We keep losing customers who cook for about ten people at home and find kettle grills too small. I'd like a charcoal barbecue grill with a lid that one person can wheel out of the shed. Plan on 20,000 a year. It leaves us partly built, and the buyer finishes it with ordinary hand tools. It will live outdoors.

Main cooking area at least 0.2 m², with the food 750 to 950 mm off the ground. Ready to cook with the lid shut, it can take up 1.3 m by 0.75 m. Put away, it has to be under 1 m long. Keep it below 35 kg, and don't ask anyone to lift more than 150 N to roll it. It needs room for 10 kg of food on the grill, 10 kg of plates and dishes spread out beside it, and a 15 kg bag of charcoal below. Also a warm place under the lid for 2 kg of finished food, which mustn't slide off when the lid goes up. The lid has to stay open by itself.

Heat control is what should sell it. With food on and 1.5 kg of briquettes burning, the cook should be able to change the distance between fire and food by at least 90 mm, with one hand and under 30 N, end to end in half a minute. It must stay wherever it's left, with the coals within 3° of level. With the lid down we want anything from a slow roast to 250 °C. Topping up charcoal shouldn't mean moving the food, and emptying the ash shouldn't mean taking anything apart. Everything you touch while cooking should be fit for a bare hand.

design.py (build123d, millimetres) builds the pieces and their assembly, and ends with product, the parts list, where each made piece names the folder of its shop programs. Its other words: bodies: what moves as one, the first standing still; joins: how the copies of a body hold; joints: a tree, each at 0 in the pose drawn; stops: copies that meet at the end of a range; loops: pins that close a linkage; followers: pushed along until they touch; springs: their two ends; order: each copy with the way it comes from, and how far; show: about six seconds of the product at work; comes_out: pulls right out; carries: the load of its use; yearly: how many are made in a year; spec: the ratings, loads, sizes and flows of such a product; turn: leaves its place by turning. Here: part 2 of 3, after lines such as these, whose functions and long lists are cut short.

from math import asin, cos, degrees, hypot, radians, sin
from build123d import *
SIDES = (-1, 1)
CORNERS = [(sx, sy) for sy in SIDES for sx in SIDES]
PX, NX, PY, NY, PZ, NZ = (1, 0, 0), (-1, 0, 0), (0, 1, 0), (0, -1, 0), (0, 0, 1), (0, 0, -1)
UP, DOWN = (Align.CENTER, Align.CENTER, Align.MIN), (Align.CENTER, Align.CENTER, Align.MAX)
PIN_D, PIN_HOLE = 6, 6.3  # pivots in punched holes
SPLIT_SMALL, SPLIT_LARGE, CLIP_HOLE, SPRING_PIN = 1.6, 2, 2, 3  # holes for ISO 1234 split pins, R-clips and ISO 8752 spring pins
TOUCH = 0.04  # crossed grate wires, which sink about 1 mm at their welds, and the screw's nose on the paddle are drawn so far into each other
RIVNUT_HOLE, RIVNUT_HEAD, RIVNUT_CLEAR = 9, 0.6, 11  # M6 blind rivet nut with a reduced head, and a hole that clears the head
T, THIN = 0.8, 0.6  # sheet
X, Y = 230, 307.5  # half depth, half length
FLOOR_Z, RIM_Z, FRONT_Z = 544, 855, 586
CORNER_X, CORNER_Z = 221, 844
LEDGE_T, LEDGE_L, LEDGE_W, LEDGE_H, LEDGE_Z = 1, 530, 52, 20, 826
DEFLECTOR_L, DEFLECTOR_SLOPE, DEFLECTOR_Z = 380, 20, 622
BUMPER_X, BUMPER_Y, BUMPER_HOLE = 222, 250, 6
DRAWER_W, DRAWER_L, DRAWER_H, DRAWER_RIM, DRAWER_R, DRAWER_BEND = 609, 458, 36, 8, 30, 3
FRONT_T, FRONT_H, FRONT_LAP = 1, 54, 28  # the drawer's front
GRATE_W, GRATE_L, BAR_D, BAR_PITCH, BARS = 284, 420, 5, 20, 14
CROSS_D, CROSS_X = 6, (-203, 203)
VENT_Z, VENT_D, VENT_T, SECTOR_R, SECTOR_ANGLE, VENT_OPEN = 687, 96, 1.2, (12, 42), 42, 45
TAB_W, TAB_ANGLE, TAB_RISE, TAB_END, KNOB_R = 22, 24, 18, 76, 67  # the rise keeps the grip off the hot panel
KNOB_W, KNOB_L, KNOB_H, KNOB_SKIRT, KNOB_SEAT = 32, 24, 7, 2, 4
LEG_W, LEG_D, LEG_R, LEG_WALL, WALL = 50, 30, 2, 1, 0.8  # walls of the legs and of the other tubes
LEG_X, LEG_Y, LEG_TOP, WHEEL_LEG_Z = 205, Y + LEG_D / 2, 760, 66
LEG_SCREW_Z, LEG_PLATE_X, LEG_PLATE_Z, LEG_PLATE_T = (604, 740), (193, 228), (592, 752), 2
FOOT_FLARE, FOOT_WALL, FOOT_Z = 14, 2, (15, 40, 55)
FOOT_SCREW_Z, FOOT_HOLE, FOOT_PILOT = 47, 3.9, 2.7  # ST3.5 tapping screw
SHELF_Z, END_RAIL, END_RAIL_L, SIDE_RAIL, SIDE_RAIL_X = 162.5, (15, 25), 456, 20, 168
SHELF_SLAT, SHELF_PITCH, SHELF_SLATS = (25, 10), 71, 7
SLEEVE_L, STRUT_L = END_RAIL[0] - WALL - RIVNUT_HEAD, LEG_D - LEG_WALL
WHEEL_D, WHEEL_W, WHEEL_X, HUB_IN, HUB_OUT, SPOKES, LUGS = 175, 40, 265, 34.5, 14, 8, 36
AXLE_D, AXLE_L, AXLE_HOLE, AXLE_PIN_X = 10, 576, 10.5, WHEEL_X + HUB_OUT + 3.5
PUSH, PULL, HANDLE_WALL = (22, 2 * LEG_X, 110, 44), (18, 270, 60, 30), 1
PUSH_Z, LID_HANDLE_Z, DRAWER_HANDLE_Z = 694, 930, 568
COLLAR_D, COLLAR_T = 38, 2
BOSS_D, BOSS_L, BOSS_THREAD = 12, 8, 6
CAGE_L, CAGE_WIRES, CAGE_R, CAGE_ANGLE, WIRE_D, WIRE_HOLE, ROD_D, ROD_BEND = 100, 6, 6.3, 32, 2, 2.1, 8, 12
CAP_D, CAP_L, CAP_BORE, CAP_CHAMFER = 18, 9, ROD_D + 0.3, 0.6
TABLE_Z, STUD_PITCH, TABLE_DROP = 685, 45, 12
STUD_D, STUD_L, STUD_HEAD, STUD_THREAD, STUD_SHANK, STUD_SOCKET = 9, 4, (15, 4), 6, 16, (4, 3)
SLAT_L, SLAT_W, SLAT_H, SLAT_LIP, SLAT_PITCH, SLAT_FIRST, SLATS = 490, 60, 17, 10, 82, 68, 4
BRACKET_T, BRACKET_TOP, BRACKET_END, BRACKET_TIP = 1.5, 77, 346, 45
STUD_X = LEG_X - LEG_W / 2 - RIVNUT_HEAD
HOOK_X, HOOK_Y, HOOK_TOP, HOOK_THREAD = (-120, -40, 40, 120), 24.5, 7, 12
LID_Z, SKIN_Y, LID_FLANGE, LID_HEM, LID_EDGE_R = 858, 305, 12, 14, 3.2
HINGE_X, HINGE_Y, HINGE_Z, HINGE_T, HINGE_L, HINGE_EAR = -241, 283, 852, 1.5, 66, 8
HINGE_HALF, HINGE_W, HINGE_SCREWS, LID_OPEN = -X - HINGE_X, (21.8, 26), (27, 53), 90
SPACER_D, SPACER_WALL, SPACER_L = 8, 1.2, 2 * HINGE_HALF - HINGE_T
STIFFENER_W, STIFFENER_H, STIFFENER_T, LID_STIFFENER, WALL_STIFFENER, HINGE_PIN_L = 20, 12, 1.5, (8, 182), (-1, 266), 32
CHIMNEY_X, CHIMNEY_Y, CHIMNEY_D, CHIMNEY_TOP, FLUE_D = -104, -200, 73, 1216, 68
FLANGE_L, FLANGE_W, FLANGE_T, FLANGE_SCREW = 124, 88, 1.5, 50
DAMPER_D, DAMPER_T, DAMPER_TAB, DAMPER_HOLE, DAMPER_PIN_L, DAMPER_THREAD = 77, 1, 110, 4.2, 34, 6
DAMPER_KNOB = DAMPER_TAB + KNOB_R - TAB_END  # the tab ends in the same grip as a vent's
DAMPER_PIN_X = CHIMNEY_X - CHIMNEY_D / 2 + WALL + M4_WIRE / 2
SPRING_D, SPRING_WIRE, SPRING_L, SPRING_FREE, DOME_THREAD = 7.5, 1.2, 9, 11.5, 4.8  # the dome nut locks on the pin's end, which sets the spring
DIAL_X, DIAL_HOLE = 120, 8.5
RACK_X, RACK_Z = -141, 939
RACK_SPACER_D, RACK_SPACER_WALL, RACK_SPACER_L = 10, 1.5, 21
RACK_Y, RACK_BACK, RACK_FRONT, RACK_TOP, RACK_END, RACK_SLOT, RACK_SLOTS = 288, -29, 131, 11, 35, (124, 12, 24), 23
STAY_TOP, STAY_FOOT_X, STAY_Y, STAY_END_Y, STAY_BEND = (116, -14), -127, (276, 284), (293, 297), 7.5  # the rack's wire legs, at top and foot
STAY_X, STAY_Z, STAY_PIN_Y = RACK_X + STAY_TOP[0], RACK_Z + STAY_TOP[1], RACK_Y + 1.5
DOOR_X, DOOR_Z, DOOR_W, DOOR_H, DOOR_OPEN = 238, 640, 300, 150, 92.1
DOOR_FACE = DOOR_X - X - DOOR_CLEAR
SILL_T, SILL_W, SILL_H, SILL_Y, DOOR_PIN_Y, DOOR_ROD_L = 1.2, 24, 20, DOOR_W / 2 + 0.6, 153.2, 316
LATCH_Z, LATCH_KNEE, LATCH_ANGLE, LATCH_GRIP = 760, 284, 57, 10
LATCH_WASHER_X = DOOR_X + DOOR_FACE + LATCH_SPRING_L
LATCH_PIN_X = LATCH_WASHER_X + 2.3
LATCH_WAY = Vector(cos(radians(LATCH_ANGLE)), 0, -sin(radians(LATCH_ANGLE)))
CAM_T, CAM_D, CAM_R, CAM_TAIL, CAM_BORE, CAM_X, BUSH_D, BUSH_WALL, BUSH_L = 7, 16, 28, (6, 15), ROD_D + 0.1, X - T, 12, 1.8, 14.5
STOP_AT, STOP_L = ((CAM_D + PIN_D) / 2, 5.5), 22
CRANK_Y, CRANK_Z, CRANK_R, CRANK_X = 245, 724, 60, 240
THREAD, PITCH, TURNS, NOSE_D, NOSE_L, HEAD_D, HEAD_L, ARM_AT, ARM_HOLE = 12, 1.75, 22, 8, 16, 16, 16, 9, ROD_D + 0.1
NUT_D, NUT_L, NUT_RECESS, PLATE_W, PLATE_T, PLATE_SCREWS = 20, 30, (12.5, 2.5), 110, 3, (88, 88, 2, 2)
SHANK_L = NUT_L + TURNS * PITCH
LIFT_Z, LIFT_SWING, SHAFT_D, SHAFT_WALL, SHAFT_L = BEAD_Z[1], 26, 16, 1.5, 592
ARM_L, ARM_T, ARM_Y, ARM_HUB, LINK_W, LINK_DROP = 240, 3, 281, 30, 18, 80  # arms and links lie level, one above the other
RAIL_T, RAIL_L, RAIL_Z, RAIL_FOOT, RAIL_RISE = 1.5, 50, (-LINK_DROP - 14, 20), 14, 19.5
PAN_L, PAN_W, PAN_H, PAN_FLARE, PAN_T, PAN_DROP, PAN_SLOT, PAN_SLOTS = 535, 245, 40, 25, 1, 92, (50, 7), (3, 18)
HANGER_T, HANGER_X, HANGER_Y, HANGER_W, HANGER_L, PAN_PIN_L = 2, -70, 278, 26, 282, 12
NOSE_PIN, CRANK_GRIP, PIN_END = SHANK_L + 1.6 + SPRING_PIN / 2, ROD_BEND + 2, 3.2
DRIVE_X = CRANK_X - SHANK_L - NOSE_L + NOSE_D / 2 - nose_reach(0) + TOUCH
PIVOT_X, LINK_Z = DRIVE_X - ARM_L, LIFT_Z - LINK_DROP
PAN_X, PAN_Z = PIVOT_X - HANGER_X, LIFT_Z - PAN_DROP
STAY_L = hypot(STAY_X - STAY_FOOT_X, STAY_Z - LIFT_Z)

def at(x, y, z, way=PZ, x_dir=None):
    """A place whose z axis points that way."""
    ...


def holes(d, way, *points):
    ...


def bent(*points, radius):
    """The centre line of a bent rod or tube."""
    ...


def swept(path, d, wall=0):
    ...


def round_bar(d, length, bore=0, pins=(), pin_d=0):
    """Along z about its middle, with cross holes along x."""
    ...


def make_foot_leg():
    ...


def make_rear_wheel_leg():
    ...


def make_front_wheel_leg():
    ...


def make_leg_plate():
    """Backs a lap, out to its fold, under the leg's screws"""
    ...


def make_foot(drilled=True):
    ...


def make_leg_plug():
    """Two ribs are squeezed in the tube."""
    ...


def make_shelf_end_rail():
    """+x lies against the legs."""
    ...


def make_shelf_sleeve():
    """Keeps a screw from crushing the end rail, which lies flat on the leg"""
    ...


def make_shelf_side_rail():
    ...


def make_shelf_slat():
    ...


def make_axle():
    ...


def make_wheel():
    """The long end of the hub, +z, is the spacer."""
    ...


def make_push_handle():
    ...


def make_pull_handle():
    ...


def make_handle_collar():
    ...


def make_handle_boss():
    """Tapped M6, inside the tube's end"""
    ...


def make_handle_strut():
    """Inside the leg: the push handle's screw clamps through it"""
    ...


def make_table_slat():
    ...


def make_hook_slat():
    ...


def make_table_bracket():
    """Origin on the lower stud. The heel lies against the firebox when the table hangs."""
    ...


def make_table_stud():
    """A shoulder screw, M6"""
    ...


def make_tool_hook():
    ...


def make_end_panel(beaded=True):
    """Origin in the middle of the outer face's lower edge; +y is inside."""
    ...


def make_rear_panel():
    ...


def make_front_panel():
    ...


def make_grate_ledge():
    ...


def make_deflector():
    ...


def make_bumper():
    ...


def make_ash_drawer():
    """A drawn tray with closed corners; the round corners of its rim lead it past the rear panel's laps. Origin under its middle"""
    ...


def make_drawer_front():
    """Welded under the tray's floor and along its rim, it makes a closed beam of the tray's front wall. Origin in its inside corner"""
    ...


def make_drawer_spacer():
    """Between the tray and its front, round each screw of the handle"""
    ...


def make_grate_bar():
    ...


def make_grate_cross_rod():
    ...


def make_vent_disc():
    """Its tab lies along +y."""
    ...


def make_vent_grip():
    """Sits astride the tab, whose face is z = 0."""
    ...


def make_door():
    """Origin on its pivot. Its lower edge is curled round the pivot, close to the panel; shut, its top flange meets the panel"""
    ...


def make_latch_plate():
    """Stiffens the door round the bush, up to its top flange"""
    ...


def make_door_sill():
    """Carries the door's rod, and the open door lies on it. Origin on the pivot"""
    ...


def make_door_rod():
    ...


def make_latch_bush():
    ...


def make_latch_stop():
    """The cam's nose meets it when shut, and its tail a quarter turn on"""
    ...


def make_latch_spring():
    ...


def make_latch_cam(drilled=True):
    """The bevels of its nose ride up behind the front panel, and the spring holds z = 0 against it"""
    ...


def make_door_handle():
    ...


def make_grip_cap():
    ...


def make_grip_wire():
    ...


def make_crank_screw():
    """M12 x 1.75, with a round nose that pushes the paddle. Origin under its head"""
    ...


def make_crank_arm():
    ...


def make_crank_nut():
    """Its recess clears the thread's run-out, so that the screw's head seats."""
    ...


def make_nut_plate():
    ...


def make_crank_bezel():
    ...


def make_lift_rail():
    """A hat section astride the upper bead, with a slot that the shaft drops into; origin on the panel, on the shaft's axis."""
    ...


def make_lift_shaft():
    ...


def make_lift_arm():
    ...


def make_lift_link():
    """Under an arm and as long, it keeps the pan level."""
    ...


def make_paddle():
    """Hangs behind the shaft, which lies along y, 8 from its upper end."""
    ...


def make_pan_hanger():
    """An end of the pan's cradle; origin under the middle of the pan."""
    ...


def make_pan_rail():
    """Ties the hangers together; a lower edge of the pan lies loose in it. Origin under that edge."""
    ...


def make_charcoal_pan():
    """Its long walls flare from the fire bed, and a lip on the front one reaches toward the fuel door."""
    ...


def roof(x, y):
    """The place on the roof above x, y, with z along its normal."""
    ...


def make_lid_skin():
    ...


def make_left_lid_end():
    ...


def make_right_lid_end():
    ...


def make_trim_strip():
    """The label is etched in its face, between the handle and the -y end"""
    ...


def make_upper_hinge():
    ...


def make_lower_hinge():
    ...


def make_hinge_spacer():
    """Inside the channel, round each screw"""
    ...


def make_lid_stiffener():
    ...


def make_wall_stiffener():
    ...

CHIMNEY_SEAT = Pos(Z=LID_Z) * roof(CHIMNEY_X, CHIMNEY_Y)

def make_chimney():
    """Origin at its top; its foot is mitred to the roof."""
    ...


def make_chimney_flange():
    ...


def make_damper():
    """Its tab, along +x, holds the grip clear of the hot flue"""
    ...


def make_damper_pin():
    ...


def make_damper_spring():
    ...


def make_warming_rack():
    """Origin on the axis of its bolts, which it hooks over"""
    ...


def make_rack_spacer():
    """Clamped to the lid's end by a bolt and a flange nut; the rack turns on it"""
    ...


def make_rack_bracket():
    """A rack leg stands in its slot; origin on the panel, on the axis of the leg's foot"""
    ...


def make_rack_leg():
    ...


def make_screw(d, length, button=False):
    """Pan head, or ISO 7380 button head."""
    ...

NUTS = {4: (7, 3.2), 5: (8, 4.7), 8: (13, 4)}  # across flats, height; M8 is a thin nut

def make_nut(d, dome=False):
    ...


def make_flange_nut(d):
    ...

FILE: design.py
def make_weld_nut():
    """DIN 928 M6, as welded."""
    with BuildPart() as nut:
        Box(10, 10, 5, align=UP)
        Hole(3)
    return nut.part


def make_washer(bore, outside, t):
    with BuildPart() as washer:
        Cylinder(outside / 2, t, align=UP)
        Hole(bore / 2)
    return washer.part

def make_rivet_nut():
    with BuildPart() as nut:
        Cylinder(4.95, RIVNUT_HEAD, align=UP)
        Cylinder(RIVNUT_HOLE / 2, 13.9, align=DOWN)
        Hole(3)
        Hole(3.6, 7.4)
    return nut.part


def make_rail_plug():
    w, h = END_RAIL
    with BuildPart() as plug:
        with BuildSketch():
            RectangleRounded(w, h, LEG_R)
        extrude(amount=2)
        fillet(plug.edges().group_by(Axis.Z)[-1], 1)
        with BuildSketch():
            RectangleRounded(w - 2 * WALL + 0.08, h - 2 * WALL + 0.08, LEG_R - WALL)  # its ribs, as folded over in the tube
            Rectangle(w - 6, h - 6, mode=Mode.SUBTRACT)
        extrude(amount=-12)
    return plug.part


def make_clevis_pin(length, hole):
    """Head as ISO 2341 B; the cross hole lies along x."""
    with BuildPart() as pin:
        Cylinder(5, 2, align=UP)
        chamfer(pin.edges().sort_by(Axis.Z)[-1], 1)
        Cylinder(PIN_D / 2, length, align=DOWN)
        holes(hole, PX, (0, 0, PIN_END - length))
    return pin.part


def make_split_pin(hole, shaft):
    """Opened, along x through a shaft that lies along z."""
    w = 0.68 * hole
    with BuildPart() as pin:
        with BuildSketch():
            Rectangle(shaft + 2 * w, w)
            with Locations((shaft / 2 + 1.5 * w, 0)):
                Circle(1.4 * w)
                Circle(0.7 * w, mode=Mode.SUBTRACT)
            with Locations(*[Pos(-shaft / 2 - w / 2, 0) * Rot(Z=180 + s * 60) for s in SIDES]):
                Rectangle(0.7 * shaft, w / 2, align=(Align.MIN, Align.CENTER))
        extrude(amount=w / 2, both=True)
    return pin.part


def make_r_clip():
    """Its straight leg lies along x, through a pin along z."""
    return swept(bent((9, 0), (-26.2, 0), (-26.2, 7.7), (-10, 7.7), (-3.9, 1.5), (0, 5.4), (3.9, 1.5), (7, 4.6), radius=[3.6, 3.6, 3, 1.5, 3.8, 1.5]), 1.6)


def make_push_cap():
    with BuildPart() as cap:
        Cylinder(8, 6.3, align=UP)
        fillet(cap.edges().sort_by(Axis.Z)[-1], 4)
        Hole(ROD_D / 2 - 0.045, 4.5)  # its spring teeth, which bite the rod, are drawn as a tight bore
    return cap.part


def make_thermometer():
    with BuildPart() as dial:
        Cylinder(26, 12, align=UP)
        fillet(dial.edges().sort_by(Axis.Z)[-1], 3)
        with Locations((0, 0, 12)):
            Hole(21.5, 1)
        Cylinder(4, 12, align=DOWN)  # M8
        Cylinder(2, 50, align=DOWN)
    return dial.part


if __name__ == "__main__":
    foot_leg, plug, foot, rivet_nut, wheel = make_foot_leg(), make_leg_plug(), make_foot(), make_rivet_nut(), make_wheel()
    end_rail, side_rail, shelf_slat, collar = make_shelf_end_rail(), make_shelf_side_rail(), make_shelf_slat(), make_handle_collar()
    pull_handle, rail_plug, sleeve, boss, strut = make_pull_handle(), make_rail_plug(), make_shelf_sleeve(), make_handle_boss(), make_handle_strut()
    table_slat, bracket, stud, hook = make_table_slat(), make_table_bracket(), make_table_stud(), make_tool_hook()
    end_panel, ledge, rail, deflector, bumper = make_end_panel(), make_grate_ledge(), make_lift_rail(), make_deflector(), make_bumper()
    disc, vent_grip, bar, cross_rod, cap, wire = make_vent_disc(), make_vent_grip(), make_grate_bar(), make_grate_cross_rod(), make_grip_cap(), make_grip_wire()
    arm, link, hanger, pan_rail, upper, lower = make_lift_arm(), make_lift_link(), make_pan_hanger(), make_pan_rail(), make_upper_hinge(), make_lower_hinge()
    rack_leg, rack_bracket, leg_plate, drawer_spacer, weld_nut = make_rack_leg(), make_rack_bracket(), make_leg_plate(), make_drawer_spacer(), make_weld_nut()
    tapping, m4x12, m5x12, m5x16, m5x30 = make_screw(3.5, 9.5), make_screw(4, 12), make_screw(5, 12), make_screw(5, 16), make_screw(5, 30, button=True)
    m6x10, m6x12, m6x20, m6x30, m6x45 = (make_screw(6, length) for length in (10, 12, 20, 30, 45))
    nut4, nut5, flange4, flange5, flange6 = make_nut(4), make_nut(5), *map(make_flange_nut, (4, 5, 6))
    washer6, washer8, washer10, wave = make_washer(6.4, 12, 1.6), make_washer(8.4, 16, 1.6), make_washer(10.5, 20, 2), make_washer(5.3, 10, 0.5)
    split6, split8, split10 = make_split_pin(SPLIT_SMALL, PIN_D), make_split_pin(SPLIT_LARGE, ROD_D), make_split_pin(SPLIT_LARGE, AXLE_D)
    hinge_pin, pan_pin, spring_pin = make_clevis_pin(HINGE_PIN_L, CLIP_HOLE), make_clevis_pin(PAN_PIN_L, SPLIT_SMALL), round_bar(SPRING_PIN, 16, 1.8)
    r_clip, spacer, rack_spacer, lid_stiffener, wall_stiffener = make_r_clip(), make_hinge_spacer(), make_rack_spacer(), make_lid_stiffener(), make_wall_stiffener()

    def end(x, y, z, s, out=1, x_dir=PX):
        """At the near (s = -1) or far end, y from the middle; z points outward, or inward if out is -1."""
        return at(x, s * y, z, (0, s * out, 0), x_dir)

    def turned(s):
        return Rot(Z=90 + 90 * s)

    lid = Pos(Z=LID_Z)
    table = Pos(0, LEG_Y, TABLE_Z) * Rot(X=-90)  # folded down
    slats = [table * Pos(0, SLAT_FIRST + k * SLAT_PITCH, BRACKET_TOP) for k in range(SLATS)]
    hooks = [slats[-1] * Pos(x, HOOK_Y, 0) for x in HOOK_X]
    studs = [at(s * STUD_X, LEG_Y, z, (-s, 0, 0)) for s in SIDES for z in (TABLE_Z, TABLE_Z + STUD_PITCH)]
    vents = [turned(s) * at(0, -Y, VENT_Z, NY, PX) * Rot(Z=TAB_ANGLE) for s in SIDES]
    grips = [vent * Pos(0, KNOB_R, TAB_RISE + VENT_T) for vent in vents] + [at(CHIMNEY_X + DAMPER_KNOB, CHIMNEY_Y, CHIMNEY_TOP + DAMPER_T, PZ, NY)]
    handles = [at(0, -LEG_Y - LEG_D / 2, PUSH_Z, NY, PX), at(X + THIN, 0, LID_HANDLE_Z, PX, PY), at(X + FRONT_T, 0, DRAWER_HANDLE_Z, PX, PY)]
    handle_ends = [[place * Pos(X=s * sizes[1] / 2) for s in SIDES] for place, sizes in zip(handles, (PUSH, PULL, PULL))]
    crank = at(CRANK_X, CRANK_Y, CRANK_Z, PX, PZ)
    bezel = at(X, CRANK_Y, CRANK_Z, PX, PY)
    cages = [at(*(Vector(LATCH_KNEE, 0, LATCH_Z) + LATCH_WAY * LATCH_GRIP), LATCH_WAY, PY), at(CRANK_X + ARM_AT + CRANK_GRIP, CRANK_Y, CRANK_Z - CRANK_R, PX, PZ)]

    pivots = [(z, s) for z in (LIFT_Z, LINK_Z) for s in SIDES]
    lap_y, rail_y = Y - 2 * T - LEG_PLATE_T, Y - T - RAIL_RISE
    hinge_screws = [(s * HINGE_Y, HINGE_Z + way * d) for way in SIDES for s in SIDES for d in HINGE_SCREWS]
    stays = [Plane((STAY_FOOT_X, s * STAY_Y[1], LIFT_Z), (STAY_X - STAY_FOOT_X, 0, STAY_Z - LIFT_Z), (s * (LIFT_Z - STAY_Z), 0, s * (STAY_X - STAY_FOOT_X))).location for s in SIDES]
    damper_pin = Pos(DAMPER_PIN_X, CHIMNEY_Y, CHIMNEY_TOP + DAMPER_T)
    grate_y = [s * (GRATE_W + 1) / 2 for s in SIDES]

    assembly = Compound(children=[
        *[turned(s) * Pos(0, -Y, FLOOR_Z) * end_panel for s in SIDES],  # End panel
        Pos(X, 0, RIM_Z) * make_front_panel(),  # Front panel-1
        Pos(-X, 0, RIM_Z) * Rot(Z=180) * make_rear_panel(),  # Rear panel-1
        *[turned(s) * Pos(X - T, 0, LEDGE_Z) * ledge for s in SIDES],  # Grate ledge
        *[Pos(DRIVE_X, s * (Y - T), LIFT_Z) * turned(s) * rail for s in SIDES],  # Lift rail
        *[Pos(STAY_FOOT_X, s * (Y - T), LIFT_Z) * turned(s) * rack_bracket for s in SIDES],  # Rack bracket
        *[at(sx * LEG_X, sy * (lap_y + LEG_PLATE_T / 2), PUSH_Z, (0, -sx, 0), (sx, 0, 0)) * leg_plate for sx, sy in CORNERS],  # Leg plate
        *[turned(s) * Pos(0, T - Y, DEFLECTOR_Z) * deflector for s in SIDES],  # Deflector
        *[Pos(BUMPER_X, s * BUMPER_Y, RIM_Z) * bumper for s in SIDES],  # Bumper
        *[end(sx * CORNER_X, Y, CORNER_Z, sy) * m6x10 for sx, sy in CORNERS],  # Corner screw
        *[end(sx * CORNER_X, Y - 2 * T, CORNER_Z, sy, -1) * weld_nut for sx, sy in CORNERS],  # Corner nut
        *[vent * disc for vent in vents],  # Vent disc
        *[place * vent_grip for place in grips],  # Vent grip

        *[place * Pos(Z=KNOB_SEAT) * m4x12 for place in grips],  # Grip screw
        *[place * at(0, 0, -t, NZ) * flange4 for place, t in zip(grips, (VENT_T, VENT_T, DAMPER_T))],  # Grip nut
        *[vent * Pos(Z=VENT_T) * wave for vent in vents],  # Wave washer
        *[vent * Pos(Z=VENT_T + 0.5) * m5x16 for vent in vents],  # Vent screw
        *[vent * at(0, 0, -T - k * NUTS[5][1], NZ) * nut5 for vent in vents for k in range(2)],  # Vent nut
        *[Pos(s * LEG_X, -LEG_Y, LEG_TOP) * foot_leg for s in SIDES],  # Foot leg
        Pos(-LEG_X, LEG_Y, LEG_TOP) * Rot(Z=180) * make_rear_wheel_leg(),  # Rear wheel leg-1
        Pos(LEG_X, LEG_Y, LEG_TOP) * Rot(Z=180) * make_front_wheel_leg(),  # Front wheel leg-1
        *[Pos(sx * LEG_X, sy * LEG_Y, LEG_TOP) * plug for sx, sy in CORNERS],  # Leg plug
        *[Pos(s * LEG_X, -LEG_Y, 0) * foot for s in SIDES],  # Foot
        *[at(s * LEG_X, LEG_D / 2 + FOOT_WALL + 0.7 - LEG_Y, FOOT_SCREW_Z, PY) * tapping for s in SIDES],  # Foot screw
        *[end(sx * LEG_X, Y, z, sy, -1) * rivet_nut for sx, sy in CORNERS for z in (SHELF_Z, *LEG_SCREW_Z)],  # Rivet nut
        *[place * Pos(Z=-RIVNUT_HEAD) * rivet_nut for place in studs],  # Rivet nut
        *[end(sx * LEG_X, lap_y, z, sy, -1) * m6x20 for sx, sy in CORNERS for z in LEG_SCREW_Z],  # Leg screw
        *[at(0, s * (Y - END_RAIL[0] / 2), SHELF_Z, PX, (0, s, 0)) * end_rail for s in SIDES],  # Shelf end rail
        *[at(sx * END_RAIL_L / 2, sy * (Y - END_RAIL[0] / 2), SHELF_Z, (sx, 0, 0), PY) * rail_plug for sx, sy in CORNERS],  # Rail plug
        *[end(sx * LEG_X, Y - RIVNUT_HEAD - SLEEVE_L / 2, SHELF_Z, sy) * sleeve for sx, sy in CORNERS],  # Shelf sleeve
        *[at(s * SIDE_RAIL_X, 0, SHELF_Z + (END_RAIL[1] - SIDE_RAIL) / 2, PY, PX) * side_rail for s in SIDES],  # Shelf side rail
        *[at(0, (k - SHELF_SLATS // 2) * SHELF_PITCH, SHELF_Z + (END_RAIL[1] - SIDE_RAIL) / 2, PX, PY) * shelf_slat for k in range(SHELF_SLATS)],  # Shelf slat
        *[end(sx * LEG_X, Y - END_RAIL[0], SHELF_Z, sy, -1) * m6x30 for sx, sy in CORNERS],  # Shelf screw
        at(0, LEG_Y, WHEEL_D / 2, PX, PZ) * make_axle(),  # Axle-1
        *[at(s * WHEEL_X, LEG_Y, WHEEL_D / 2, (-s, 0, 0), PZ) * wheel for s in SIDES],  # Wheel
        *[at(s * (WHEEL_X + HUB_OUT + 0.3), LEG_Y, WHEEL_D / 2, (s, 0, 0)) * washer10 for s in SIDES],  # Wheel washer
        *[at(s * AXLE_PIN_X, LEG_Y, WHEEL_D / 2, PX, PZ) * split10 for s in SIDES],  # Axle split pin
        handles[0] * Pos(Z=COLLAR_T) * make_push_handle(),  # Push handle-1
        *[place * Pos(Z=COLLAR_T) * pull_handle for place in handles[1:]],  # Pull handle
        *[place * collar for pair in handle_ends for place in pair],  # Handle collar
        *[place * Pos(Z=COLLAR_T + BOSS_L / 2) * boss for pair in handle_ends for place in pair],  # Handle boss
        *[end(s * LEG_X, Y + STRUT_L / 2, PUSH_Z, -1) * strut for s in SIDES],  # Handle strut
        *[end(s * LEG_X, lap_y, PUSH_Z, -1, -1) * m6x45 for s in SIDES],  # Push handle screw
        *[place * at(0, 0, -T - THIN, NZ) * m6x12 for place in handle_ends[1]],  # Handle screw
        *[place * at(0, 0, -FRONT_T - DRAWER_RIM - THIN, NZ) * m6x20 for place in handle_ends[2]],  # Drawer screw
        *[place * Pos(Z=-FRONT_T - DRAWER_RIM / 2) * drawer_spacer for place in handle_ends[2]],  # Drawer spacer
        *[at(s * (STUD_X - STUD_L / 2), LEG_Y, TABLE_Z, PX, NZ) * bracket for s in SIDES],  # Table bracket
        *[place * table_slat for place in slats[:-1]],  # Table slat
        slats[-1] * make_hook_slat(),  # Hook slat-1
        *[place * hook for place in hooks],  # Tool hook
        *[place * side * nut4 for side in (Pos(Z=THIN), Rot(X=180)) for place in hooks],  # Hook nut
        *[place * stud for place in studs],  # Table stud
        Pos(X - DRAWER_L / 2, 0, FLOOR_Z + T) * make_ash_drawer(),  # Ash drawer-1
        Pos(X, 0, FLOOR_Z + T) * make_drawer_front(),  # Drawer front-1
        *[at(x, y, LEDGE_Z + CROSS_D / 2, PY, PZ) * cross_rod for y in grate_y for x in CROSS_X],  # Grate cross rod
        *[at(0, y + (k - (BARS - 1) / 2) * BAR_PITCH, LEDGE_Z + CROSS_D + BAR_D / 2 - TOUCH, PX, NZ) * bar for y in grate_y for k in range(BARS)],  # Grate bar
        Pos(DOOR_X, 0, DOOR_Z) * make_door_sill(),  # Door sill-1
        Pos(DOOR_X, 0, DOOR_Z) * make_door(),  # Door-1
        at(DOOR_X, 0, DOOR_Z, PY, PZ) * make_door_rod(),  # Door rod-1
        *[at(DOOR_X, s * DOOR_PIN_Y, DOOR_Z, PY, PZ) * split6 for s in SIDES],  # Door split pin
        at(DOOR_X + DOOR_FACE - T - BUSH_L / 2, 0, LATCH_Z, PX) * make_latch_bush(),  # Latch bush-1
        at(DOOR_X + DOOR_FACE - T, 0, LATCH_Z, PX, PY) * make_latch_plate(),  # Latch plate-1
        Pos(LATCH_KNEE, 0, LATCH_Z) * make_door_handle(),  # Door handle-1
        at(CAM_X, 0, LATCH_Z, PX, PY) * make_latch_cam(),  # Latch cam-1
        at(CAM_X - CAM_T / 2, 0, LATCH_Z, PY) * spring_pin,  # Cam pin-1
        at(DOOR_X + DOOR_FACE - T - STOP_L / 2, STOP_AT[0], LATCH_Z + STOP_AT[1], PX) * make_latch_stop(),  # Latch stop-1
        at(DOOR_X + DOOR_FACE, 0, LATCH_Z, PX) * make_latch_spring(),  # Latch spring-1
        at(LATCH_WASHER_X, 0, LATCH_Z, PX) * washer8,  # Latch washer-1
        at(LATCH_PIN_X, 0, LATCH_Z, PX, PY) * split8,  # Latch split pin-1
        *[cage * Pos(Z=z) * cap for cage in cages for z in (CAP_L / 2, CAGE_L - CAP_L / 2)],  # Grip cap
        *[cage * place * wire for cage in cages for place in PolarLocations(CAGE_R, CAGE_WIRES)],  # Grip wire
        crank * make_crank_screw(),  # Crank screw-1
        Pos(CRANK_X + ARM_AT, CRANK_Y, CRANK_Z) * make_crank_arm(),  # Crank arm-1
        cages[1] * at(0, 0, -0.3, NZ) * washer8,  # Grip washer-1
        cages[1] * Pos(Z=CAGE_L + 0.3) * make_push_cap(),  # Push cap-1
        crank * at(0, 0, -SHANK_L, NZ) * washer8,  # Crank washer-1
        crank * at(0, 0, -NOSE_PIN, PX) * spring_pin,  # Crank pin-1
        crank * Pos(Z=-NUT_L / 2) * make_crank_nut(),  # Crank nut-1
        bezel * Pos(Z=-T - PLATE_T) * make_nut_plate(),  # Nut plate-1
        bezel * make_crank_bezel(),  # Crank bezel-1
        *[bezel * place * Pos(Z=THIN) * m5x12 for place in GridLocations(*PLATE_SCREWS)],  # Bezel screw
        *[bezel * place * at(0, 0, -T - PLATE_T, NZ) * flange5 for place in GridLocations(*PLATE_SCREWS)],  # Bezel nut
        at(DRIVE_X, 0, LIFT_Z, PY) * make_lift_shaft(),  # Lift shaft-1
        *[at(DRIVE_X, s * (ARM_Y + ARM_T / 2), LIFT_Z, NY, NX) * arm for s in SIDES],  # Lift arm
        *[at(DRIVE_X, s * (ARM_Y + ARM_T / 2), LINK_Z, NY, NX) * link for s in SIDES],  # Lift link
        *[end(DRIVE_X, rail_y, LINK_Z, s, 1, PZ) * pan_pin for s in SIDES],  # Link pin
        *[end(DRIVE_X, ARM_Y - 0.2, LINK_Z, s, -1) * washer6 for s in SIDES],  # Link washer
        *[end(DRIVE_X, rail_y - PAN_PIN_L + PIN_END, LINK_Z, s, 1, PZ) * split6 for s in SIDES],  # Link split pin
        at(DRIVE_X - SHAFT_D / 2, CRANK_Y, LIFT_Z, PX, NZ) * make_paddle(),  # Paddle-1
        Pos(PAN_X, 0, PAN_Z) * make_charcoal_pan(),  # Charcoal pan-1
        *[at(PAN_X, s * (HANGER_Y + HANGER_T / 2), PAN_Z, NY, PX) * hanger for s in SIDES],  # Pan hanger
        *[Pos(PAN_X, 0, PAN_Z) * turned(s) * Pos(X=PAN_W / 2) * pan_rail for s in SIDES],  # Pan rail
        *[end(PIVOT_X, ARM_Y + ARM_T, z, s, 1, PZ) * pan_pin for z, s in pivots],  # Pan pin
        *[end(PIVOT_X, HANGER_Y - 0.2, z, s, -1) * washer6 for z, s in pivots],  # Pan washer
        *[end(PIVOT_X, ARM_Y + ARM_T - PAN_PIN_L + PIN_END, z, s, 1, PZ) * split6 for z, s in pivots],  # Pan split pin
        lid * make_lid_skin(),  # Lid skin-1
        lid * Pos(Y=-Y) * make_left_lid_end(),  # Left lid end-1
        lid * Pos(Y=Y) * make_right_lid_end(),  # Right lid end-1
        Pos(X, 0, LID_HANDLE_Z) * make_trim_strip(),  # Trim strip-1
        *[Pos(HINGE_X, s * HINGE_Y, HINGE_Z) * Rot(X=180) * lower for s in SIDES],  # Lower hinge
        *[Pos(HINGE_X, s * HINGE_Y, HINGE_Z) * upper for s in SIDES],  # Upper hinge
        *[Pos(T - X, s * HINGE_Y, HINGE_Z) * Rot(X=180) * wall_stiffener for s in SIDES],  # Wall stiffener
        *[Pos(T - X, s * HINGE_Y, HINGE_Z) * lid_stiffener for s in SIDES],  # Lid stiffener
        *[at(-X - SPACER_L / 2, y, z, PX) * spacer for y, z in hinge_screws],  # Hinge spacer
        *[at(HINGE_X - HINGE_HALF, y, z, NX) * m5x30 for y, z in hinge_screws],  # Hinge screw
        *[at(T + STIFFENER_T - X, y, z, PX) * flange5 for y, z in hinge_screws],  # Hinge nut
        *[end(HINGE_X, HINGE_Y + HINGE_W[1] / 2, HINGE_Z, s, 1, (1, 0, 0.7)) * hinge_pin for s in SIDES],  # Hinge pin
        *[at(HINGE_X, s * (HINGE_Y + HINGE_W[1] / 2 - HINGE_PIN_L + PIN_END), HINGE_Z, PY, (1, 0, 0.7)) * r_clip for s in SIDES],  # Hinge clip
        CHIMNEY_SEAT * make_chimney_flange(),  # Chimney flange-1
        Pos(CHIMNEY_X, CHIMNEY_Y, CHIMNEY_TOP) * make_chimney(),  # Chimney-1
        *[CHIMNEY_SEAT * Pos(0, s * FLANGE_SCREW, FLANGE_T) * m6x10 for s in SIDES],  # Chimney screw
        *[CHIMNEY_SEAT * at(0, s * FLANGE_SCREW, -T, NZ) * flange6 for s in SIDES],  # Chimney nut
        Pos(CHIMNEY_X, CHIMNEY_Y, CHIMNEY_TOP) * make_damper(),  # Damper-1
        damper_pin * Pos(Z=SPRING_L + DOME_THREAD - DAMPER_PIN_L / 2) * make_damper_pin(),  # Damper pin-1
        damper_pin * make_damper_spring(),  # Damper spring-1
        damper_pin * Pos(Z=SPRING_L) * make_nut(4, dome=True),  # Dome nut-1
        lid * roof(DIAL_X, 0) * make_thermometer(),  # Thermometer-1
        lid * roof(DIAL_X, 0) * at(0, 0, -T - 0.02, NZ) * make_nut(8),  # Thermometer nut-1

        Pos(RACK_X, 0, RACK_Z) * make_warming_rack(),  # Warming rack-1
        *[end(RACK_X, Y, RACK_Z, s) * m6x30 for s in SIDES],  # Rack bolt
        *[end(RACK_X, Y - T - RACK_SPACER_L, RACK_Z, s, -1) * flange6 for s in SIDES],  # Rack nut
        *[end(RACK_X, Y - T - RACK_SPACER_L / 2, RACK_Z, s) * rack_spacer for s in SIDES],  # Rack spacer
        *[stay * rack_leg for stay in stays],  # Rack leg
        *[stay * at(x, y - STAY_Y[1], 0, NY) * washer6 for stay in stays for x, y in ((STAY_L, RACK_Y - T - 0.3), (0, STAY_END_Y[1] - 1))],  # Rack washer
        *[stay * at(STAY_L, STAY_PIN_Y - STAY_Y[1], 0, PY, PZ) * split6 for stay in stays],  # Rack split pin
    ])


def n(name, *numbers):
    """Names of copies."""
    return [f"{name}-{k}" for k in numbers or (1,)]


def span(name, first, last):
    return n(name, *range(first, last + 1))


def joined(how, these, those):
    return [[a, b, how] for a in these for b in those]


def put(copies, way=None, travel=40, *then):
    """They come from that way; then: further moves, from their place outward."""
    if then:
        return {"put": copies, "path": [Vector(way) * travel, *then]}
    return {"put": copies, "from": way, "travel": travel} if way else {"put": copies}


def group(name, *steps):
    return {"group": name, "steps": list(steps)}


def hinge(name, on, point, axis, **more):
    return {"name": name, "type": "hinge", "on": on, "moves": name, "at": list(point), "axis": list(axis), **more}

def made(material, finish, *names, **more):
    return {name: {"folder": name.lower().replace(" ", "_"), "material": material, "finish": finish, **more} for name in names}


def bought(what, finish, *names, **more):
    return {name: {"bought": what, "finish": finish, **more} for name in names}


def thread(d, pitch, start, end, male=True):
    return [{"male": male, "d": d, "pitch": pitch, "from": [0, 0, start], "to": [0, 0, end]}]


def cage(k):
    """The pieces of a wire grip: inner cap, wires, outer cap."""
    return n("Grip cap", 2 * k - 1), span("Grip wire", CAGE_WIRES * (k - 1) + 1, CAGE_WIRES * k), n("Grip cap", 2 * k)


def grate(k):
    return n("Grate cross rod", 2 * k - 1, 2 * k), span("Grate bar", BARS * (k - 1) + 1, BARS * k)


GREY, BLACK, ZINC, STAINLESS = "#6f6b68 paint", "blackened steel", "zinc steel", "stainless steel"
DC01, S235, S355, C10C, SS304 = "steel DC01", "mild steel S235", "structural steel S355", "cold-heading steel C10C", "stainless steel 304"
ENDS = ((1, NY, PY), (2, PY, NY))  # copy, outward, inward
LEGS = ["Foot leg-1", "Foot leg-2", "Rear wheel leg-1", "Front wheel leg-1"]
HANDLES = ["Push handle-1", "Pull handle-1", "Pull handle-2"]
TABLE_SLATS = span("Table slat", 1, SLATS - 1) + n("Hook slat")
ON_ROOF, ON_DIAL = (Plane(roof(x, 0)).z_dir for x in (CHIMNEY_X, DIAL_X))

product = {
    "name": "Charcoal cart grill",
    "yearly": 20000,
    "pieces": {
        **made(DC01, GREY, "End panel", "Front panel", "Rear panel", "Grate ledge", "Lift rail", "Deflector", "Ash drawer", "Drawer front", "Door", "Door sill", "Lid skin", "Left lid end", "Right lid end",
               "Latch plate", "Leg plate", "Rack bracket", "Upper hinge", "Lower hinge", "Lid stiffener", "Wall stiffener", "Chimney flange", "Table slat", "Hook slat"),
        **made("structural steel S355MC", GREY, "Table bracket"),
        **made(S235, GREY, "Foot leg", "Rear wheel leg", "Front wheel leg", "Shelf end rail", "Shelf side rail", "Shelf slat", "Chimney", "Latch bush", "Latch stop", "Drawer spacer"),
        **made(S235, GREY, "Damper pin", threads=thread(4, 0.7, DAMPER_PIN_L / 2, DAMPER_PIN_L / 2 - DAMPER_THREAD)),
        **made(S235, "black paint", "Lift shaft", "Lift arm", "Lift link", "Paddle"),
        **made(DC01, "black paint", "Pan hanger", "Pan rail"),
        **made(DC01, "black paint", "Charcoal pan"),
        **made(S355, "chrome", "Crank arm"),
        **made(S235, "nickel", "Nut plate", "Door rod"),
        **made(S235, "nickel", "Crank nut", threads=thread(THREAD, PITCH, -NUT_L / 2, NUT_L / 2 - NUT_RECESS[1], male=False)),
        **made(S235, ZINC, "Axle", "Hinge spacer", "Shelf sleeve", "Handle strut"),
        **made(C10C, "#55524f paint", "Grip cap", "Grip wire"),
        **made(C10C, "chrome", "Crank screw", threads=thread(THREAD, PITCH, -PITCH, -SHANK_L)),
        **made(C10C, ZINC, "Table stud", threads=thread(STUD_THREAD, 1, -1, -STUD_SHANK)),
        **made("sintered stainless steel", STAINLESS, "Latch cam"),
        **made(SS304, STAINLESS, "Push handle", "Pull handle", "Handle collar", "Door handle", "Trim strip", "Crank bezel", "Vent disc", "Damper", "Grate bar", "Grate cross rod", "Warming rack", "Rack spacer", "Rack leg"),
        **made("stainless spring steel 301", STAINLESS, "Damper spring", "Latch spring"),
        **made(SS304, STAINLESS, "Handle boss", threads=thread(BOSS_THREAD, 1, -BOSS_L / 2, BOSS_L / 2, male=False)),
        **made(SS304, STAINLESS, "Tool hook", threads=thread(4, 0.7, HOOK_TOP, HOOK_TOP - HOOK_THREAD)),
        **made("PP", "#434343 plastic", "Foot"),
        **made("PP", "black plastic", "Wheel"),
        **made("bakelite", "black plastic", "Vent grip"),
        **made("silicone", "black rubber", "Bumper", "Leg plug"),
        **bought("ISO7045 M6x10", BLACK, "Corner screw", "Chimney screw", material=SS304),
        **bought("ISO7045 M6x12", BLACK, "Handle screw", material=SS304),
        **bought("ISO7045 M6x20", BLACK, "Leg screw", "Drawer screw", material=SS304),
        **bought("ISO7045 M6x30", BLACK, "Shelf screw", "Rack bolt", material=SS304),
        **bought("ISO7045 M6x45", BLACK, "Push handle screw", material=SS304),
        **bought("ISO7045 M5x12", STAINLESS, "Bezel screw"),
        **bought("ISO7045 M5x16", STAINLESS, "Vent screw"),
        **bought("ISO7045 M4x12", BLACK, "Grip screw", material=SS304),
        **bought("ISO7380 M5x30", BLACK, "Hinge screw", material=SS304),
        **bought("TAPPING 3.5x9.5", ZINC, "Foot screw"),
        **bought("square weld nut M6, bare steel, DIN 928", GREY, "Corner nut", material=S235, grams=2.8, threads=thread(6, 1, 0, 5, male=False)),  # painted with its panel
        **bought("serrated flange nut M6, stainless, DIN 6923", STAINLESS, "Chimney nut", "Rack nut", material=SS304, grams=3.8, threads=thread(6, 1, 0, 6, male=False)),
        **bought("serrated flange nut M5, stainless, DIN 6923", STAINLESS, "Bezel nut", "Hinge nut", material=SS304, grams=2.1, threads=thread(5, 0.8, 0, 5, male=False)),
        **bought("serrated flange nut M4, stainless", STAINLESS, "Grip nut", material=SS304, grams=1.4, threads=thread(4, 0.7, 0, 4.6, male=False)),
        **bought("ISO4032 M5", STAINLESS, "Vent nut"),  # jammed in pairs; they set the wave washer's grip
        **bought("ISO4032 M4", STAINLESS, "Hook nut"),
        **bought("ISO4035 M8", STAINLESS, "Thermometer nut"),
        **bought("DIN1587 M4", STAINLESS, "Dome nut"),
        **bought("DIN137 M5", STAINLESS, "Wave washer"),
        **bought("ISO7089 M6", STAINLESS, "Pan washer", "Link washer", "Rack washer"),
        **bought("ISO7089 M8", STAINLESS, "Latch washer", "Crank washer"),
        **bought("ISO7089 M8", "chrome", "Grip washer", material=S235),  # bought bare, and plated with the crank
        **bought("ISO7089 M10", ZINC, "Wheel washer"),
        **bought("blind rivet nut M6, reduced head, sheet 0.5-3, steel", ZINC, "Rivet nut", material="zinc steel", grams=3.4, threads=thread(6, 1, -7.4, -13.9, male=False)),
        **bought("clevis pin 6 x 32, 2 mm cross hole for an R-clip, stainless", STAINLESS, "Hinge pin", material=SS304, grams=8.2),
        **bought("clevis pin ISO2341 B 6 x 12, 1.6 mm cross hole, stainless", STAINLESS, "Pan pin", "Link pin", material=SS304, grams=3.8),
        **bought("opened split pin ISO1234 1.6 x 12, stainless", STAINLESS, "Door split pin", "Pan split pin", "Link split pin", "Rack split pin", material=SS304, grams=0.2, flexible=True),
        **bought("opened split pin ISO1234 2 x 16, stainless", STAINLESS, "Latch split pin", material=SS304, grams=0.4, flexible=True),
        **bought("opened split pin ISO1234 2 x 20, stainless", STAINLESS, "Axle split pin", material=SS304, grams=0.5, flexible=True),
        **bought("R-clip 1.6 mm, for 6 to 8 mm pin, DIN11024, stainless A2", STAINLESS, "Hinge clip", material="stainless spring steel 301", grams=1.3, flexible=True),
        **bought("slotted spring pin ISO 8752 3 x 16, heavy duty, stainless", STAINLESS, "Cam pin", "Crank pin", material="stainless spring steel 301", grams=0.5, flexible=True),
        **bought("push-on axle cap for an 8 mm rod, steel", "chrome", "Push cap", material="spring steel", grams=1.5),
        **bought("ribbed tube plug for tube 25 x 15 x 0.8", "black plastic", "Rail plug", material="polyethylene", grams=2),
        **bought("bimetal lid thermometer, dial 52, 50 to 400 C, M8 stem", STAINLESS, "Thermometer", material=SS304, grams=45, threads=thread(8, 1.25, 0, -12)),
    },
    "bodies": {
        "frame": [],
        "lid": ["Lid skin-1", "Left lid end-1", "Right lid end-1", "Trim strip-1", "Pull handle-1", *n("Handle collar", 3, 4), *n("Handle boss", 3, 4), *n("Handle screw", 1, 2), *n("Upper hinge", 1, 2), *n("Lid stiffener", 1, 2),
                *span("Hinge spacer", 5, 8), *span("Hinge screw", 5, 8), *span("Hinge nut", 5, 8), "Chimney-1", "Chimney flange-1", *n("Chimney screw", 1, 2), *n("Chimney nut", 1, 2),
                "Damper pin-1", "Damper spring-1", "Dome nut-1", "Thermometer-1", "Thermometer nut-1", *n("Rack bolt", 1, 2), *n("Rack nut", 1, 2), *n("Rack spacer", 1, 2)],
        "damper": ["Damper-1", "Vent grip-3", "Grip screw-3", "Grip nut-3"],
        "rack": n("Warming rack"),
        **{f"rack leg {k}": [f"Rack leg-{k}", *n("Rack washer", 2 * k - 1, 2 * k), f"Rack split pin-{k}"] for k in (1, 2)},
        **{f"vent {k}": [f"{name}-{k}" for name in ("Vent disc", "Vent grip", "Grip screw", "Grip nut")] for k in (1, 2)},
        **{f"wheel {k}": n("Wheel", k) for k in (1, 2)},
        "door": ["Door-1", "Latch plate-1", "Latch bush-1", "Latch stop-1", "Latch spring-1"],
        "latch": ["Door handle-1", "Latch cam-1", "Cam pin-1", "Latch washer-1", "Latch split pin-1", *sum(cage(1), [])],
        "crank": ["Crank screw-1", "Crank arm-1", "Grip washer-1", "Push cap-1", "Crank washer-1", "Crank pin-1"],
        "crank grip": sum(cage(2), []),
        "lift": ["Lift shaft-1", *n("Lift arm", 1, 2), "Paddle-1"],
        **{f"link {k}": n("Lift link", k) for k in (1, 2)},
        "pan": ["Charcoal pan-1", *n("Pan hanger", 1, 2), *n("Pan rail", 1, 2), *[c for name in ("pin", "washer", "split pin") for c in span(f"Pan {name}", 1, 4)]],
        "drawer": ["Ash drawer-1", "Drawer front-1", "Pull handle-2", *n("Handle collar", 5, 6), *n("Handle boss", 5, 6), *n("Drawer screw", 1, 2), *n("Drawer spacer", 1, 2)],
        "table": [*n("Table bracket", 1, 2), *TABLE_SLATS, *span("Tool hook", 1, 4), *span("Hook nut", 1, 8)],
    },
    "joins": [
        # spot welds
        *[[f"{name}-{k}", f"End panel-{k}", "weld"] for name in ("Lift rail", "Rack bracket", "Deflector") for k in (1, 2)], ["Latch plate-1", "Door-1", "weld"],
        *joined("weld", ["Grate ledge-1", "Door sill-1", *n("Leg plate", 2, 4)], ["Front panel-1"]),
        *joined("weld", ["Grate ledge-2", *n("Wall stiffener", 1, 2), *n("Leg plate", 1, 3)], ["Rear panel-1"]),
        ["Drawer front-1", "Ash drawer-1", "weld"],  # and TIG stitches along the rim
        *joined("weld", ["Left lid end-1", "Right lid end-1", *n("Lid stiffener", 1, 2)], ["Lid skin-1"]),
        # resistance welds of wire, bar, nuts and pins
        *[j for k in (1, 2) for j in joined("weld", *grate(k))], ["Damper pin-1", "Chimney-1", "weld"],
        *[[f"Handle boss-{k}", f"Handle collar-{k}", "weld"] for k in range(1, 7)], *joined("weld", n("Drawer spacer", 1, 2), ["Drawer front-1"]),
        *joined("weld", n("Corner nut", 2, 4), ["Front panel-1"]), *joined("weld", n("Corner nut", 1, 3), ["Rear panel-1"]), *[[f"Link pin-{k}", f"Lift rail-{k}", "weld"] for k in (1, 2)],
        # TIG and MIG welds; stitches on the shelf and the table
        *joined("weld", n("Shelf side rail", 1, 2), n("Shelf end rail", 1, 2) + span("Shelf slat", 1, SHELF_SLATS)),
        *joined("weld", n("Table bracket", 1, 2), TABLE_SLATS),
        *[j for k, handle in enumerate(HANDLES) for j in joined("weld", n("Handle collar", 2 * k + 1, 2 * k + 2), [handle])],
        *[j for k in (1, 2) for j in joined("weld", cage(k)[1], cage(k)[0] + cage(k)[2])],
        *joined("weld", ["Lift arm-1", "Lift arm-2", "Paddle-1"], ["Lift shaft-1"]), *joined("weld", n("Pan rail", 1, 2), n("Pan hanger", 1, 2)),
        ["Chimney flange-1", "Chimney-1", "weld"], *joined("weld", n("Grip cap", 1, 2), ["Door handle-1"]),
        *joined("weld", ["Latch bush-1", "Latch stop-1"], ["Latch plate-1"]), *joined("weld", ["Crank screw-1", "Grip washer-1"], ["Crank arm-1"]), ["Crank nut-1", "Nut plate-1", "weld"],
        *[j for k in (1, 2) for j in joined("weld", n("Rack washer", 2 * k - 1, 2 * k), n("Rack leg", k))],
        # rivet nuts, plugs and pins
        *[j for k, leg_copy in enumerate(LEGS) for j in joined("crimp", span("Rivet nut", 3 * k + 1, 3 * k + 3), [leg_copy])],
        *joined("crimp", n("Rivet nut", 13, 14), LEGS[2:3]), *joined("crimp", n("Rivet nut", 15, 16), LEGS[3:]),
        *[[f"Leg plug-{k + 1}", leg_copy, "press"] for k, leg_copy in enumerate(LEGS)],
        *[j for k in (1, 2) for j in joined("press", n("Rail plug", 2 * k - 1, 2 * k), n("Shelf end rail", k))],
        *joined("press", n("Cam pin"), ["Latch cam-1", "Door handle-1"]), ["Crank pin-1", "Crank screw-1", "press"],
        ["Push cap-1", "Crank arm-1", "press"],  # it holds by its teeth, not by a fit
        *joined("snap", n("Bumper", 1, 2), ["Front panel-1"]),
        *[[f"Grate cross rod-{k}", f"Grate ledge-{ledge_copy}", "rests"] for k, ledge_copy in ((1, 2), (2, 1), (3, 2), (4, 1))],
        *joined("rests", n("Charcoal pan"), n("Pan rail", 1, 2)),
    ],
    "joints": [
        hinge("lid", "frame", (HINGE_X, 0, HINGE_Z), NY, range=[0, LID_OPEN]),
        hinge("damper", "lid", (DAMPER_PIN_X, CHIMNEY_Y, CHIMNEY_TOP), PZ, holds_by=["Damper-1", "Damper spring-1"]),
        hinge("rack", "lid", (RACK_X, 0, RACK_Z), PY, lifts_off=True),
        *[hinge(f"rack leg {k}", "rack", (STAY_X, out[1] * RACK_Y, STAY_Z), PY) for k, out, _ in ENDS],
        *[hinge(f"vent {k}", "frame", (0, out[1] * Y, VENT_Z), inward, holds_by=[f"Wave washer-{k}", f"Vent disc-{k}"]) for k, out, inward in ENDS],
        *[hinge(f"wheel {k}", "frame", (s * WHEEL_X, LEG_Y, WHEEL_D / 2), PX) for k, s in enumerate(SIDES, 1)],
        hinge("door", "frame", (DOOR_X, 0, DOOR_Z), PY, range=[0, DOOR_OPEN], after={"latch": 90}, holds_by=["Latch cam-1", "Front panel-1"]),
        hinge("latch", "door", (DOOR_X, 0, LATCH_Z), PX, range=[0, 90], holds_by=["Latch washer-1", "Latch spring-1"]),
        {**hinge("crank", "frame", (CRANK_X, CRANK_Y, CRANK_Z), PX, range=[0, 360 * TURNS]), "type": "screw", "pitch": PITCH},
        hinge("crank grip", "crank", (CRANK_X, CRANK_Y, CRANK_Z - CRANK_R), PX),
        hinge("lift", "frame", (DRIVE_X, 0, LIFT_Z), NY, range=[0, LIFT_SWING]),
        *[hinge(f"link {k}", "frame", (DRIVE_X, out[1] * ARM_Y, LINK_Z), NY) for k, out, _ in ENDS],
        hinge("pan", "lift", (PIVOT_X, 0, LIFT_Z), PY),
        {"name": "drawer", "type": "slide", "on": "frame", "moves": "drawer", "at": [X, 0, FLOOR_Z], "axis": PX, "range": [0, DRAWER_L], "comes_out": True},
        # the hand swings the table level and lets it drop; only then do its notches hold it on the upper studs
        {**hinge("table", "frame", (0, LEG_Y, TABLE_Z), PZ, range={"turn": [0, 90], "slide": [-TABLE_DROP, 0]}, after={"table.turn": 90}, holds_by=["Table bracket-1", "Table stud-2"]), "type": "turn-slide", "about": PX},
    ],
    "loops": [*[{"between": ["pan", f"link {k}"], "at": [PIVOT_X, out[1] * ARM_Y, LINK_Z], "axis": PY} for k, out, _ in ENDS],
              *[{"between": ["frame", f"rack leg {k}"], "at": [STAY_FOOT_X, out[1] * STAY_Y[1], LIFT_Z], "axis": PY} for k, out, _ in ENDS]],
    "followers": [{"joint": "lift", "between": ["Paddle-1", "Crank screw-1"], "toward": 1}],
    "springs": [{"copy": "Damper spring-1", "from": ["damper", [DAMPER_PIN_X, CHIMNEY_Y, CHIMNEY_TOP + DAMPER_T]], "to": ["lid", [DAMPER_PIN_X, CHIMNEY_Y, CHIMNEY_TOP + DAMPER_T + SPRING_L]]},
                {"copy": "Latch spring-1", "from": ["door", [DOOR_X + DOOR_FACE, 0, LATCH_Z]], "to": ["latch", [LATCH_WASHER_X, 0, LATCH_Z]]}],
    "stops": [{"joint": joint, "at": value, "between": [f"{a}-1", f"{b}-1"]} for joint, value, a, b in (
        ("lid", 0, "Lid skin", "Bumper"), ("lid", LID_OPEN, "Upper hinge", "Lower hinge"), ("door", 0, "Door", "Front panel"), ("door", DOOR_OPEN, "Door", "Door sill"),
        ("crank", 0, "Crank screw", "Crank nut"), ("crank", 360 * TURNS, "Crank washer", "Crank nut"), ("drawer", 0, "Drawer front", "Front panel"),
        ("latch", 0, "Latch cam", "Latch stop"), ("latch", 90, "Latch cam", "Latch stop"), ("table.slide", -TABLE_DROP, "Table bracket", "Table stud"))] + [{"joint": "table.turn", "at": 0, "between": ["Table bracket-1", "End panel-2"]}],
    "carries": [{"on": span("Grate bar", 1, 2 * BARS), "newtons": 100}, {"on": span("Shelf slat", 1, SHELF_SLATS), "newtons": 150},
                {"on": n("Charcoal pan"), "newtons": 18}, {"on": TABLE_SLATS, "newtons": 100}],
    "spec": {"size": [None, None, 1220], "grams": 26000, "hot": {"Charcoal pan-1": 600},
             "work": [{"drive": "crank", "by": "hand", "out": "lift", "travel": LIFT_SWING, "newtons": 18 * ARM_L}]},
    "order": [
        # welded, coated and fitted in the factory; the loose struts and sleeves are the buyer's to drop in
        *[group(f"rail {k}", put(n("Lift rail", k)), put(n("Link pin", k), out)) for k, out, _ in ENDS],
        *[group(f"end {k}", put(n("End panel", k)), put([f"@rail {k}", f"Rack bracket-{k}", f"Deflector-{k}"], inward),
                put(n("Lift link", k), inward), put(n("Link washer", k), inward), put(n("Link split pin", k), PZ, 15)) for k, _, inward in ENDS],
        group("rear", put(n("Rear panel")), put(n("Corner nut", 1, 3) + n("Leg plate", 1, 3), PX), put(n("Grate ledge", 2), PX), put(n("Wall stiffener", 1, 2), PX)),
        group("front panel", put(n("Front panel")), put(n("Corner nut", 2, 4) + n("Leg plate", 2, 4), NX), put(n("Grate ledge", 1), NX), put(n("Door sill"), PX)),
        group("lid shell", put(n("Lid skin")), put(n("Lid stiffener", 1, 2), PX), put(n("Left lid end"), NY), put(n("Right lid end"), PY)),
        group("crank nut", put(n("Nut plate")), put(n("Crank nut"), NX)),
        group("shaft", put(n("Lift shaft")), put(n("Lift arm", 1), NY), put(n("Lift arm", 2), PY), put(n("Paddle"), NX)),
        group("cradle", put(n("Pan hanger", 1)), put(n("Pan rail", 1, 2), PY), put(n("Pan hanger", 2), PY)),
        group("lift", put(["@cradle"]), put(["@shaft"], PZ, 60),
              *[step for k, out, inward in ENDS for step in (put(n("Pan pin", k), out), put(n("Pan washer", k), inward), put(n("Pan split pin", k), PZ, 15))]),
        group("tray", put(n("Drawer front")), put(n("Drawer spacer", 1, 2), NX), put(n("Ash drawer"), NX)),
        group("latch plate", put(n("Latch plate")), put(n("Latch stop"), NX), put(n("Latch bush"), NX)),
        *[group(f"collar {k}", put(n("Handle collar", k)), put(n("Handle boss", k), NY if k < 3 else PX)) for k in range(1, 7)],
        *[group(f"handle {k}", put([handle]), put([f"@collar {2 * k - 1}", f"@collar {2 * k}"], way)) for k, handle, way in zip((1, 2, 3), HANDLES, (PY, NX, NX))],
        *[group(f"leg {k}", put([leg_copy]), put(span("Rivet nut", 3 * k - 2, 3 * k), PY if k < 3 else NY), *[put(n("Rivet nut", 2 * k + 7, 2 * k + 8), PX if k == 3 else NX)] * (k > 2),
                put(n("Leg plug", k), PZ), *[put(n("Handle strut", k), PY)] * (k < 3)) for k, leg_copy in enumerate(LEGS, 1)],
        group("shelf", put(n("Shelf side rail", 1)), put(span("Shelf slat", 1, SHELF_SLATS), PX), put(n("Shelf side rail", 2), PX), put(n("Shelf end rail", 1), NY), put(n("Shelf end rail", 2), PY),
              put(n("Rail plug", 1, 3), NX), put(n("Rail plug", 2, 4), PX), put(n("Shelf sleeve", 1, 2), NY), put(n("Shelf sleeve", 3, 4), PY)),
        group("table", put(TABLE_SLATS[:1]), put(n("Table bracket", 1, 2), NY), put(TABLE_SLATS[1:], PY),
              put(span("Hook nut", 5, 8), NY), put(span("Tool hook", 1, 4), NY), put(span("Hook nut", 1, 4), PY, 6.6, (0, 0, 21), (0, -30, 0))),
        *[group(f"grate {k}", put(grate(k)[1][:1]), put(grate(k)[0], NZ), put(grate(k)[1][1:], PZ)) for k in (1, 2)],
        *[group(f"grip {k}", put(cage(k)[0]), put(cage(k)[1], way), put(cage(k)[2], way)) for k, way in ((1, LATCH_WAY), (2, PX))],
        group("door handle", put(n("Door handle")), put(["@grip 1"], LATCH_WAY, 110)),
        group("crank", put(n("Crank screw")), put(n("Crank arm"), NZ), put(n("Grip washer"), PX, 110), put(["@grip 2"], PX, 110), put(n("Push cap"), PX)),
        group("door", put(n("Door")), put(["@latch plate"], NX), put(n("Latch spring"), PX), put(n("Latch washer"), PX), put(["@door handle"], PX, 60), put(n("Latch split pin"), PY)),
        group("damper", put(n("Damper")), put(n("Vent grip", 3), PZ), put(n("Grip screw", 3), PZ), put(n("Grip nut", 3), NZ)),

        group("chimney", put(n("Chimney")), put(n("Damper pin"), PZ), put(n("Chimney flange"), NZ), put(["@damper"], PZ), put(n("Damper spring"), PZ), put(n("Dome nut"), PZ)),
        *[group(f"vent {k}", put(n("Vent disc", k)), put(n("Vent grip", k), out), put(n("Grip screw", k), out), put(n("Grip nut", k), inward)) for k, out, inward in ENDS],
        *[group(f"rack leg {k}", put(n("Rack leg", k)), put(n("Rack washer", 2 * k - 1, 2 * k), out)) for k, out, _ in ENDS],
        group("rack", put(n("Warming rack")), *[put([f"@rack leg {k}"], inward, 20) for k, _, inward in ENDS], put(n("Rack split pin", 1, 2), PZ)),
        group("front", put(["@front panel"]), put(n("Bumper", 1, 2), PZ), put(["@crank nut"], NX), put(n("Crank bezel"), PX), put(span("Bezel screw", 1, 4), PX), put(span("Bezel nut", 1, 4), NX),
              put(["@crank"], PX, 100), put(n("Crank washer"), NX), put(n("Crank pin"), NZ),
              put(["@door"], PX), put(n("Door rod"), NY, 320), put(n("Door split pin", 1, 2), PZ), put(n("Latch cam"), NX), put(n("Cam pin"), NY)),
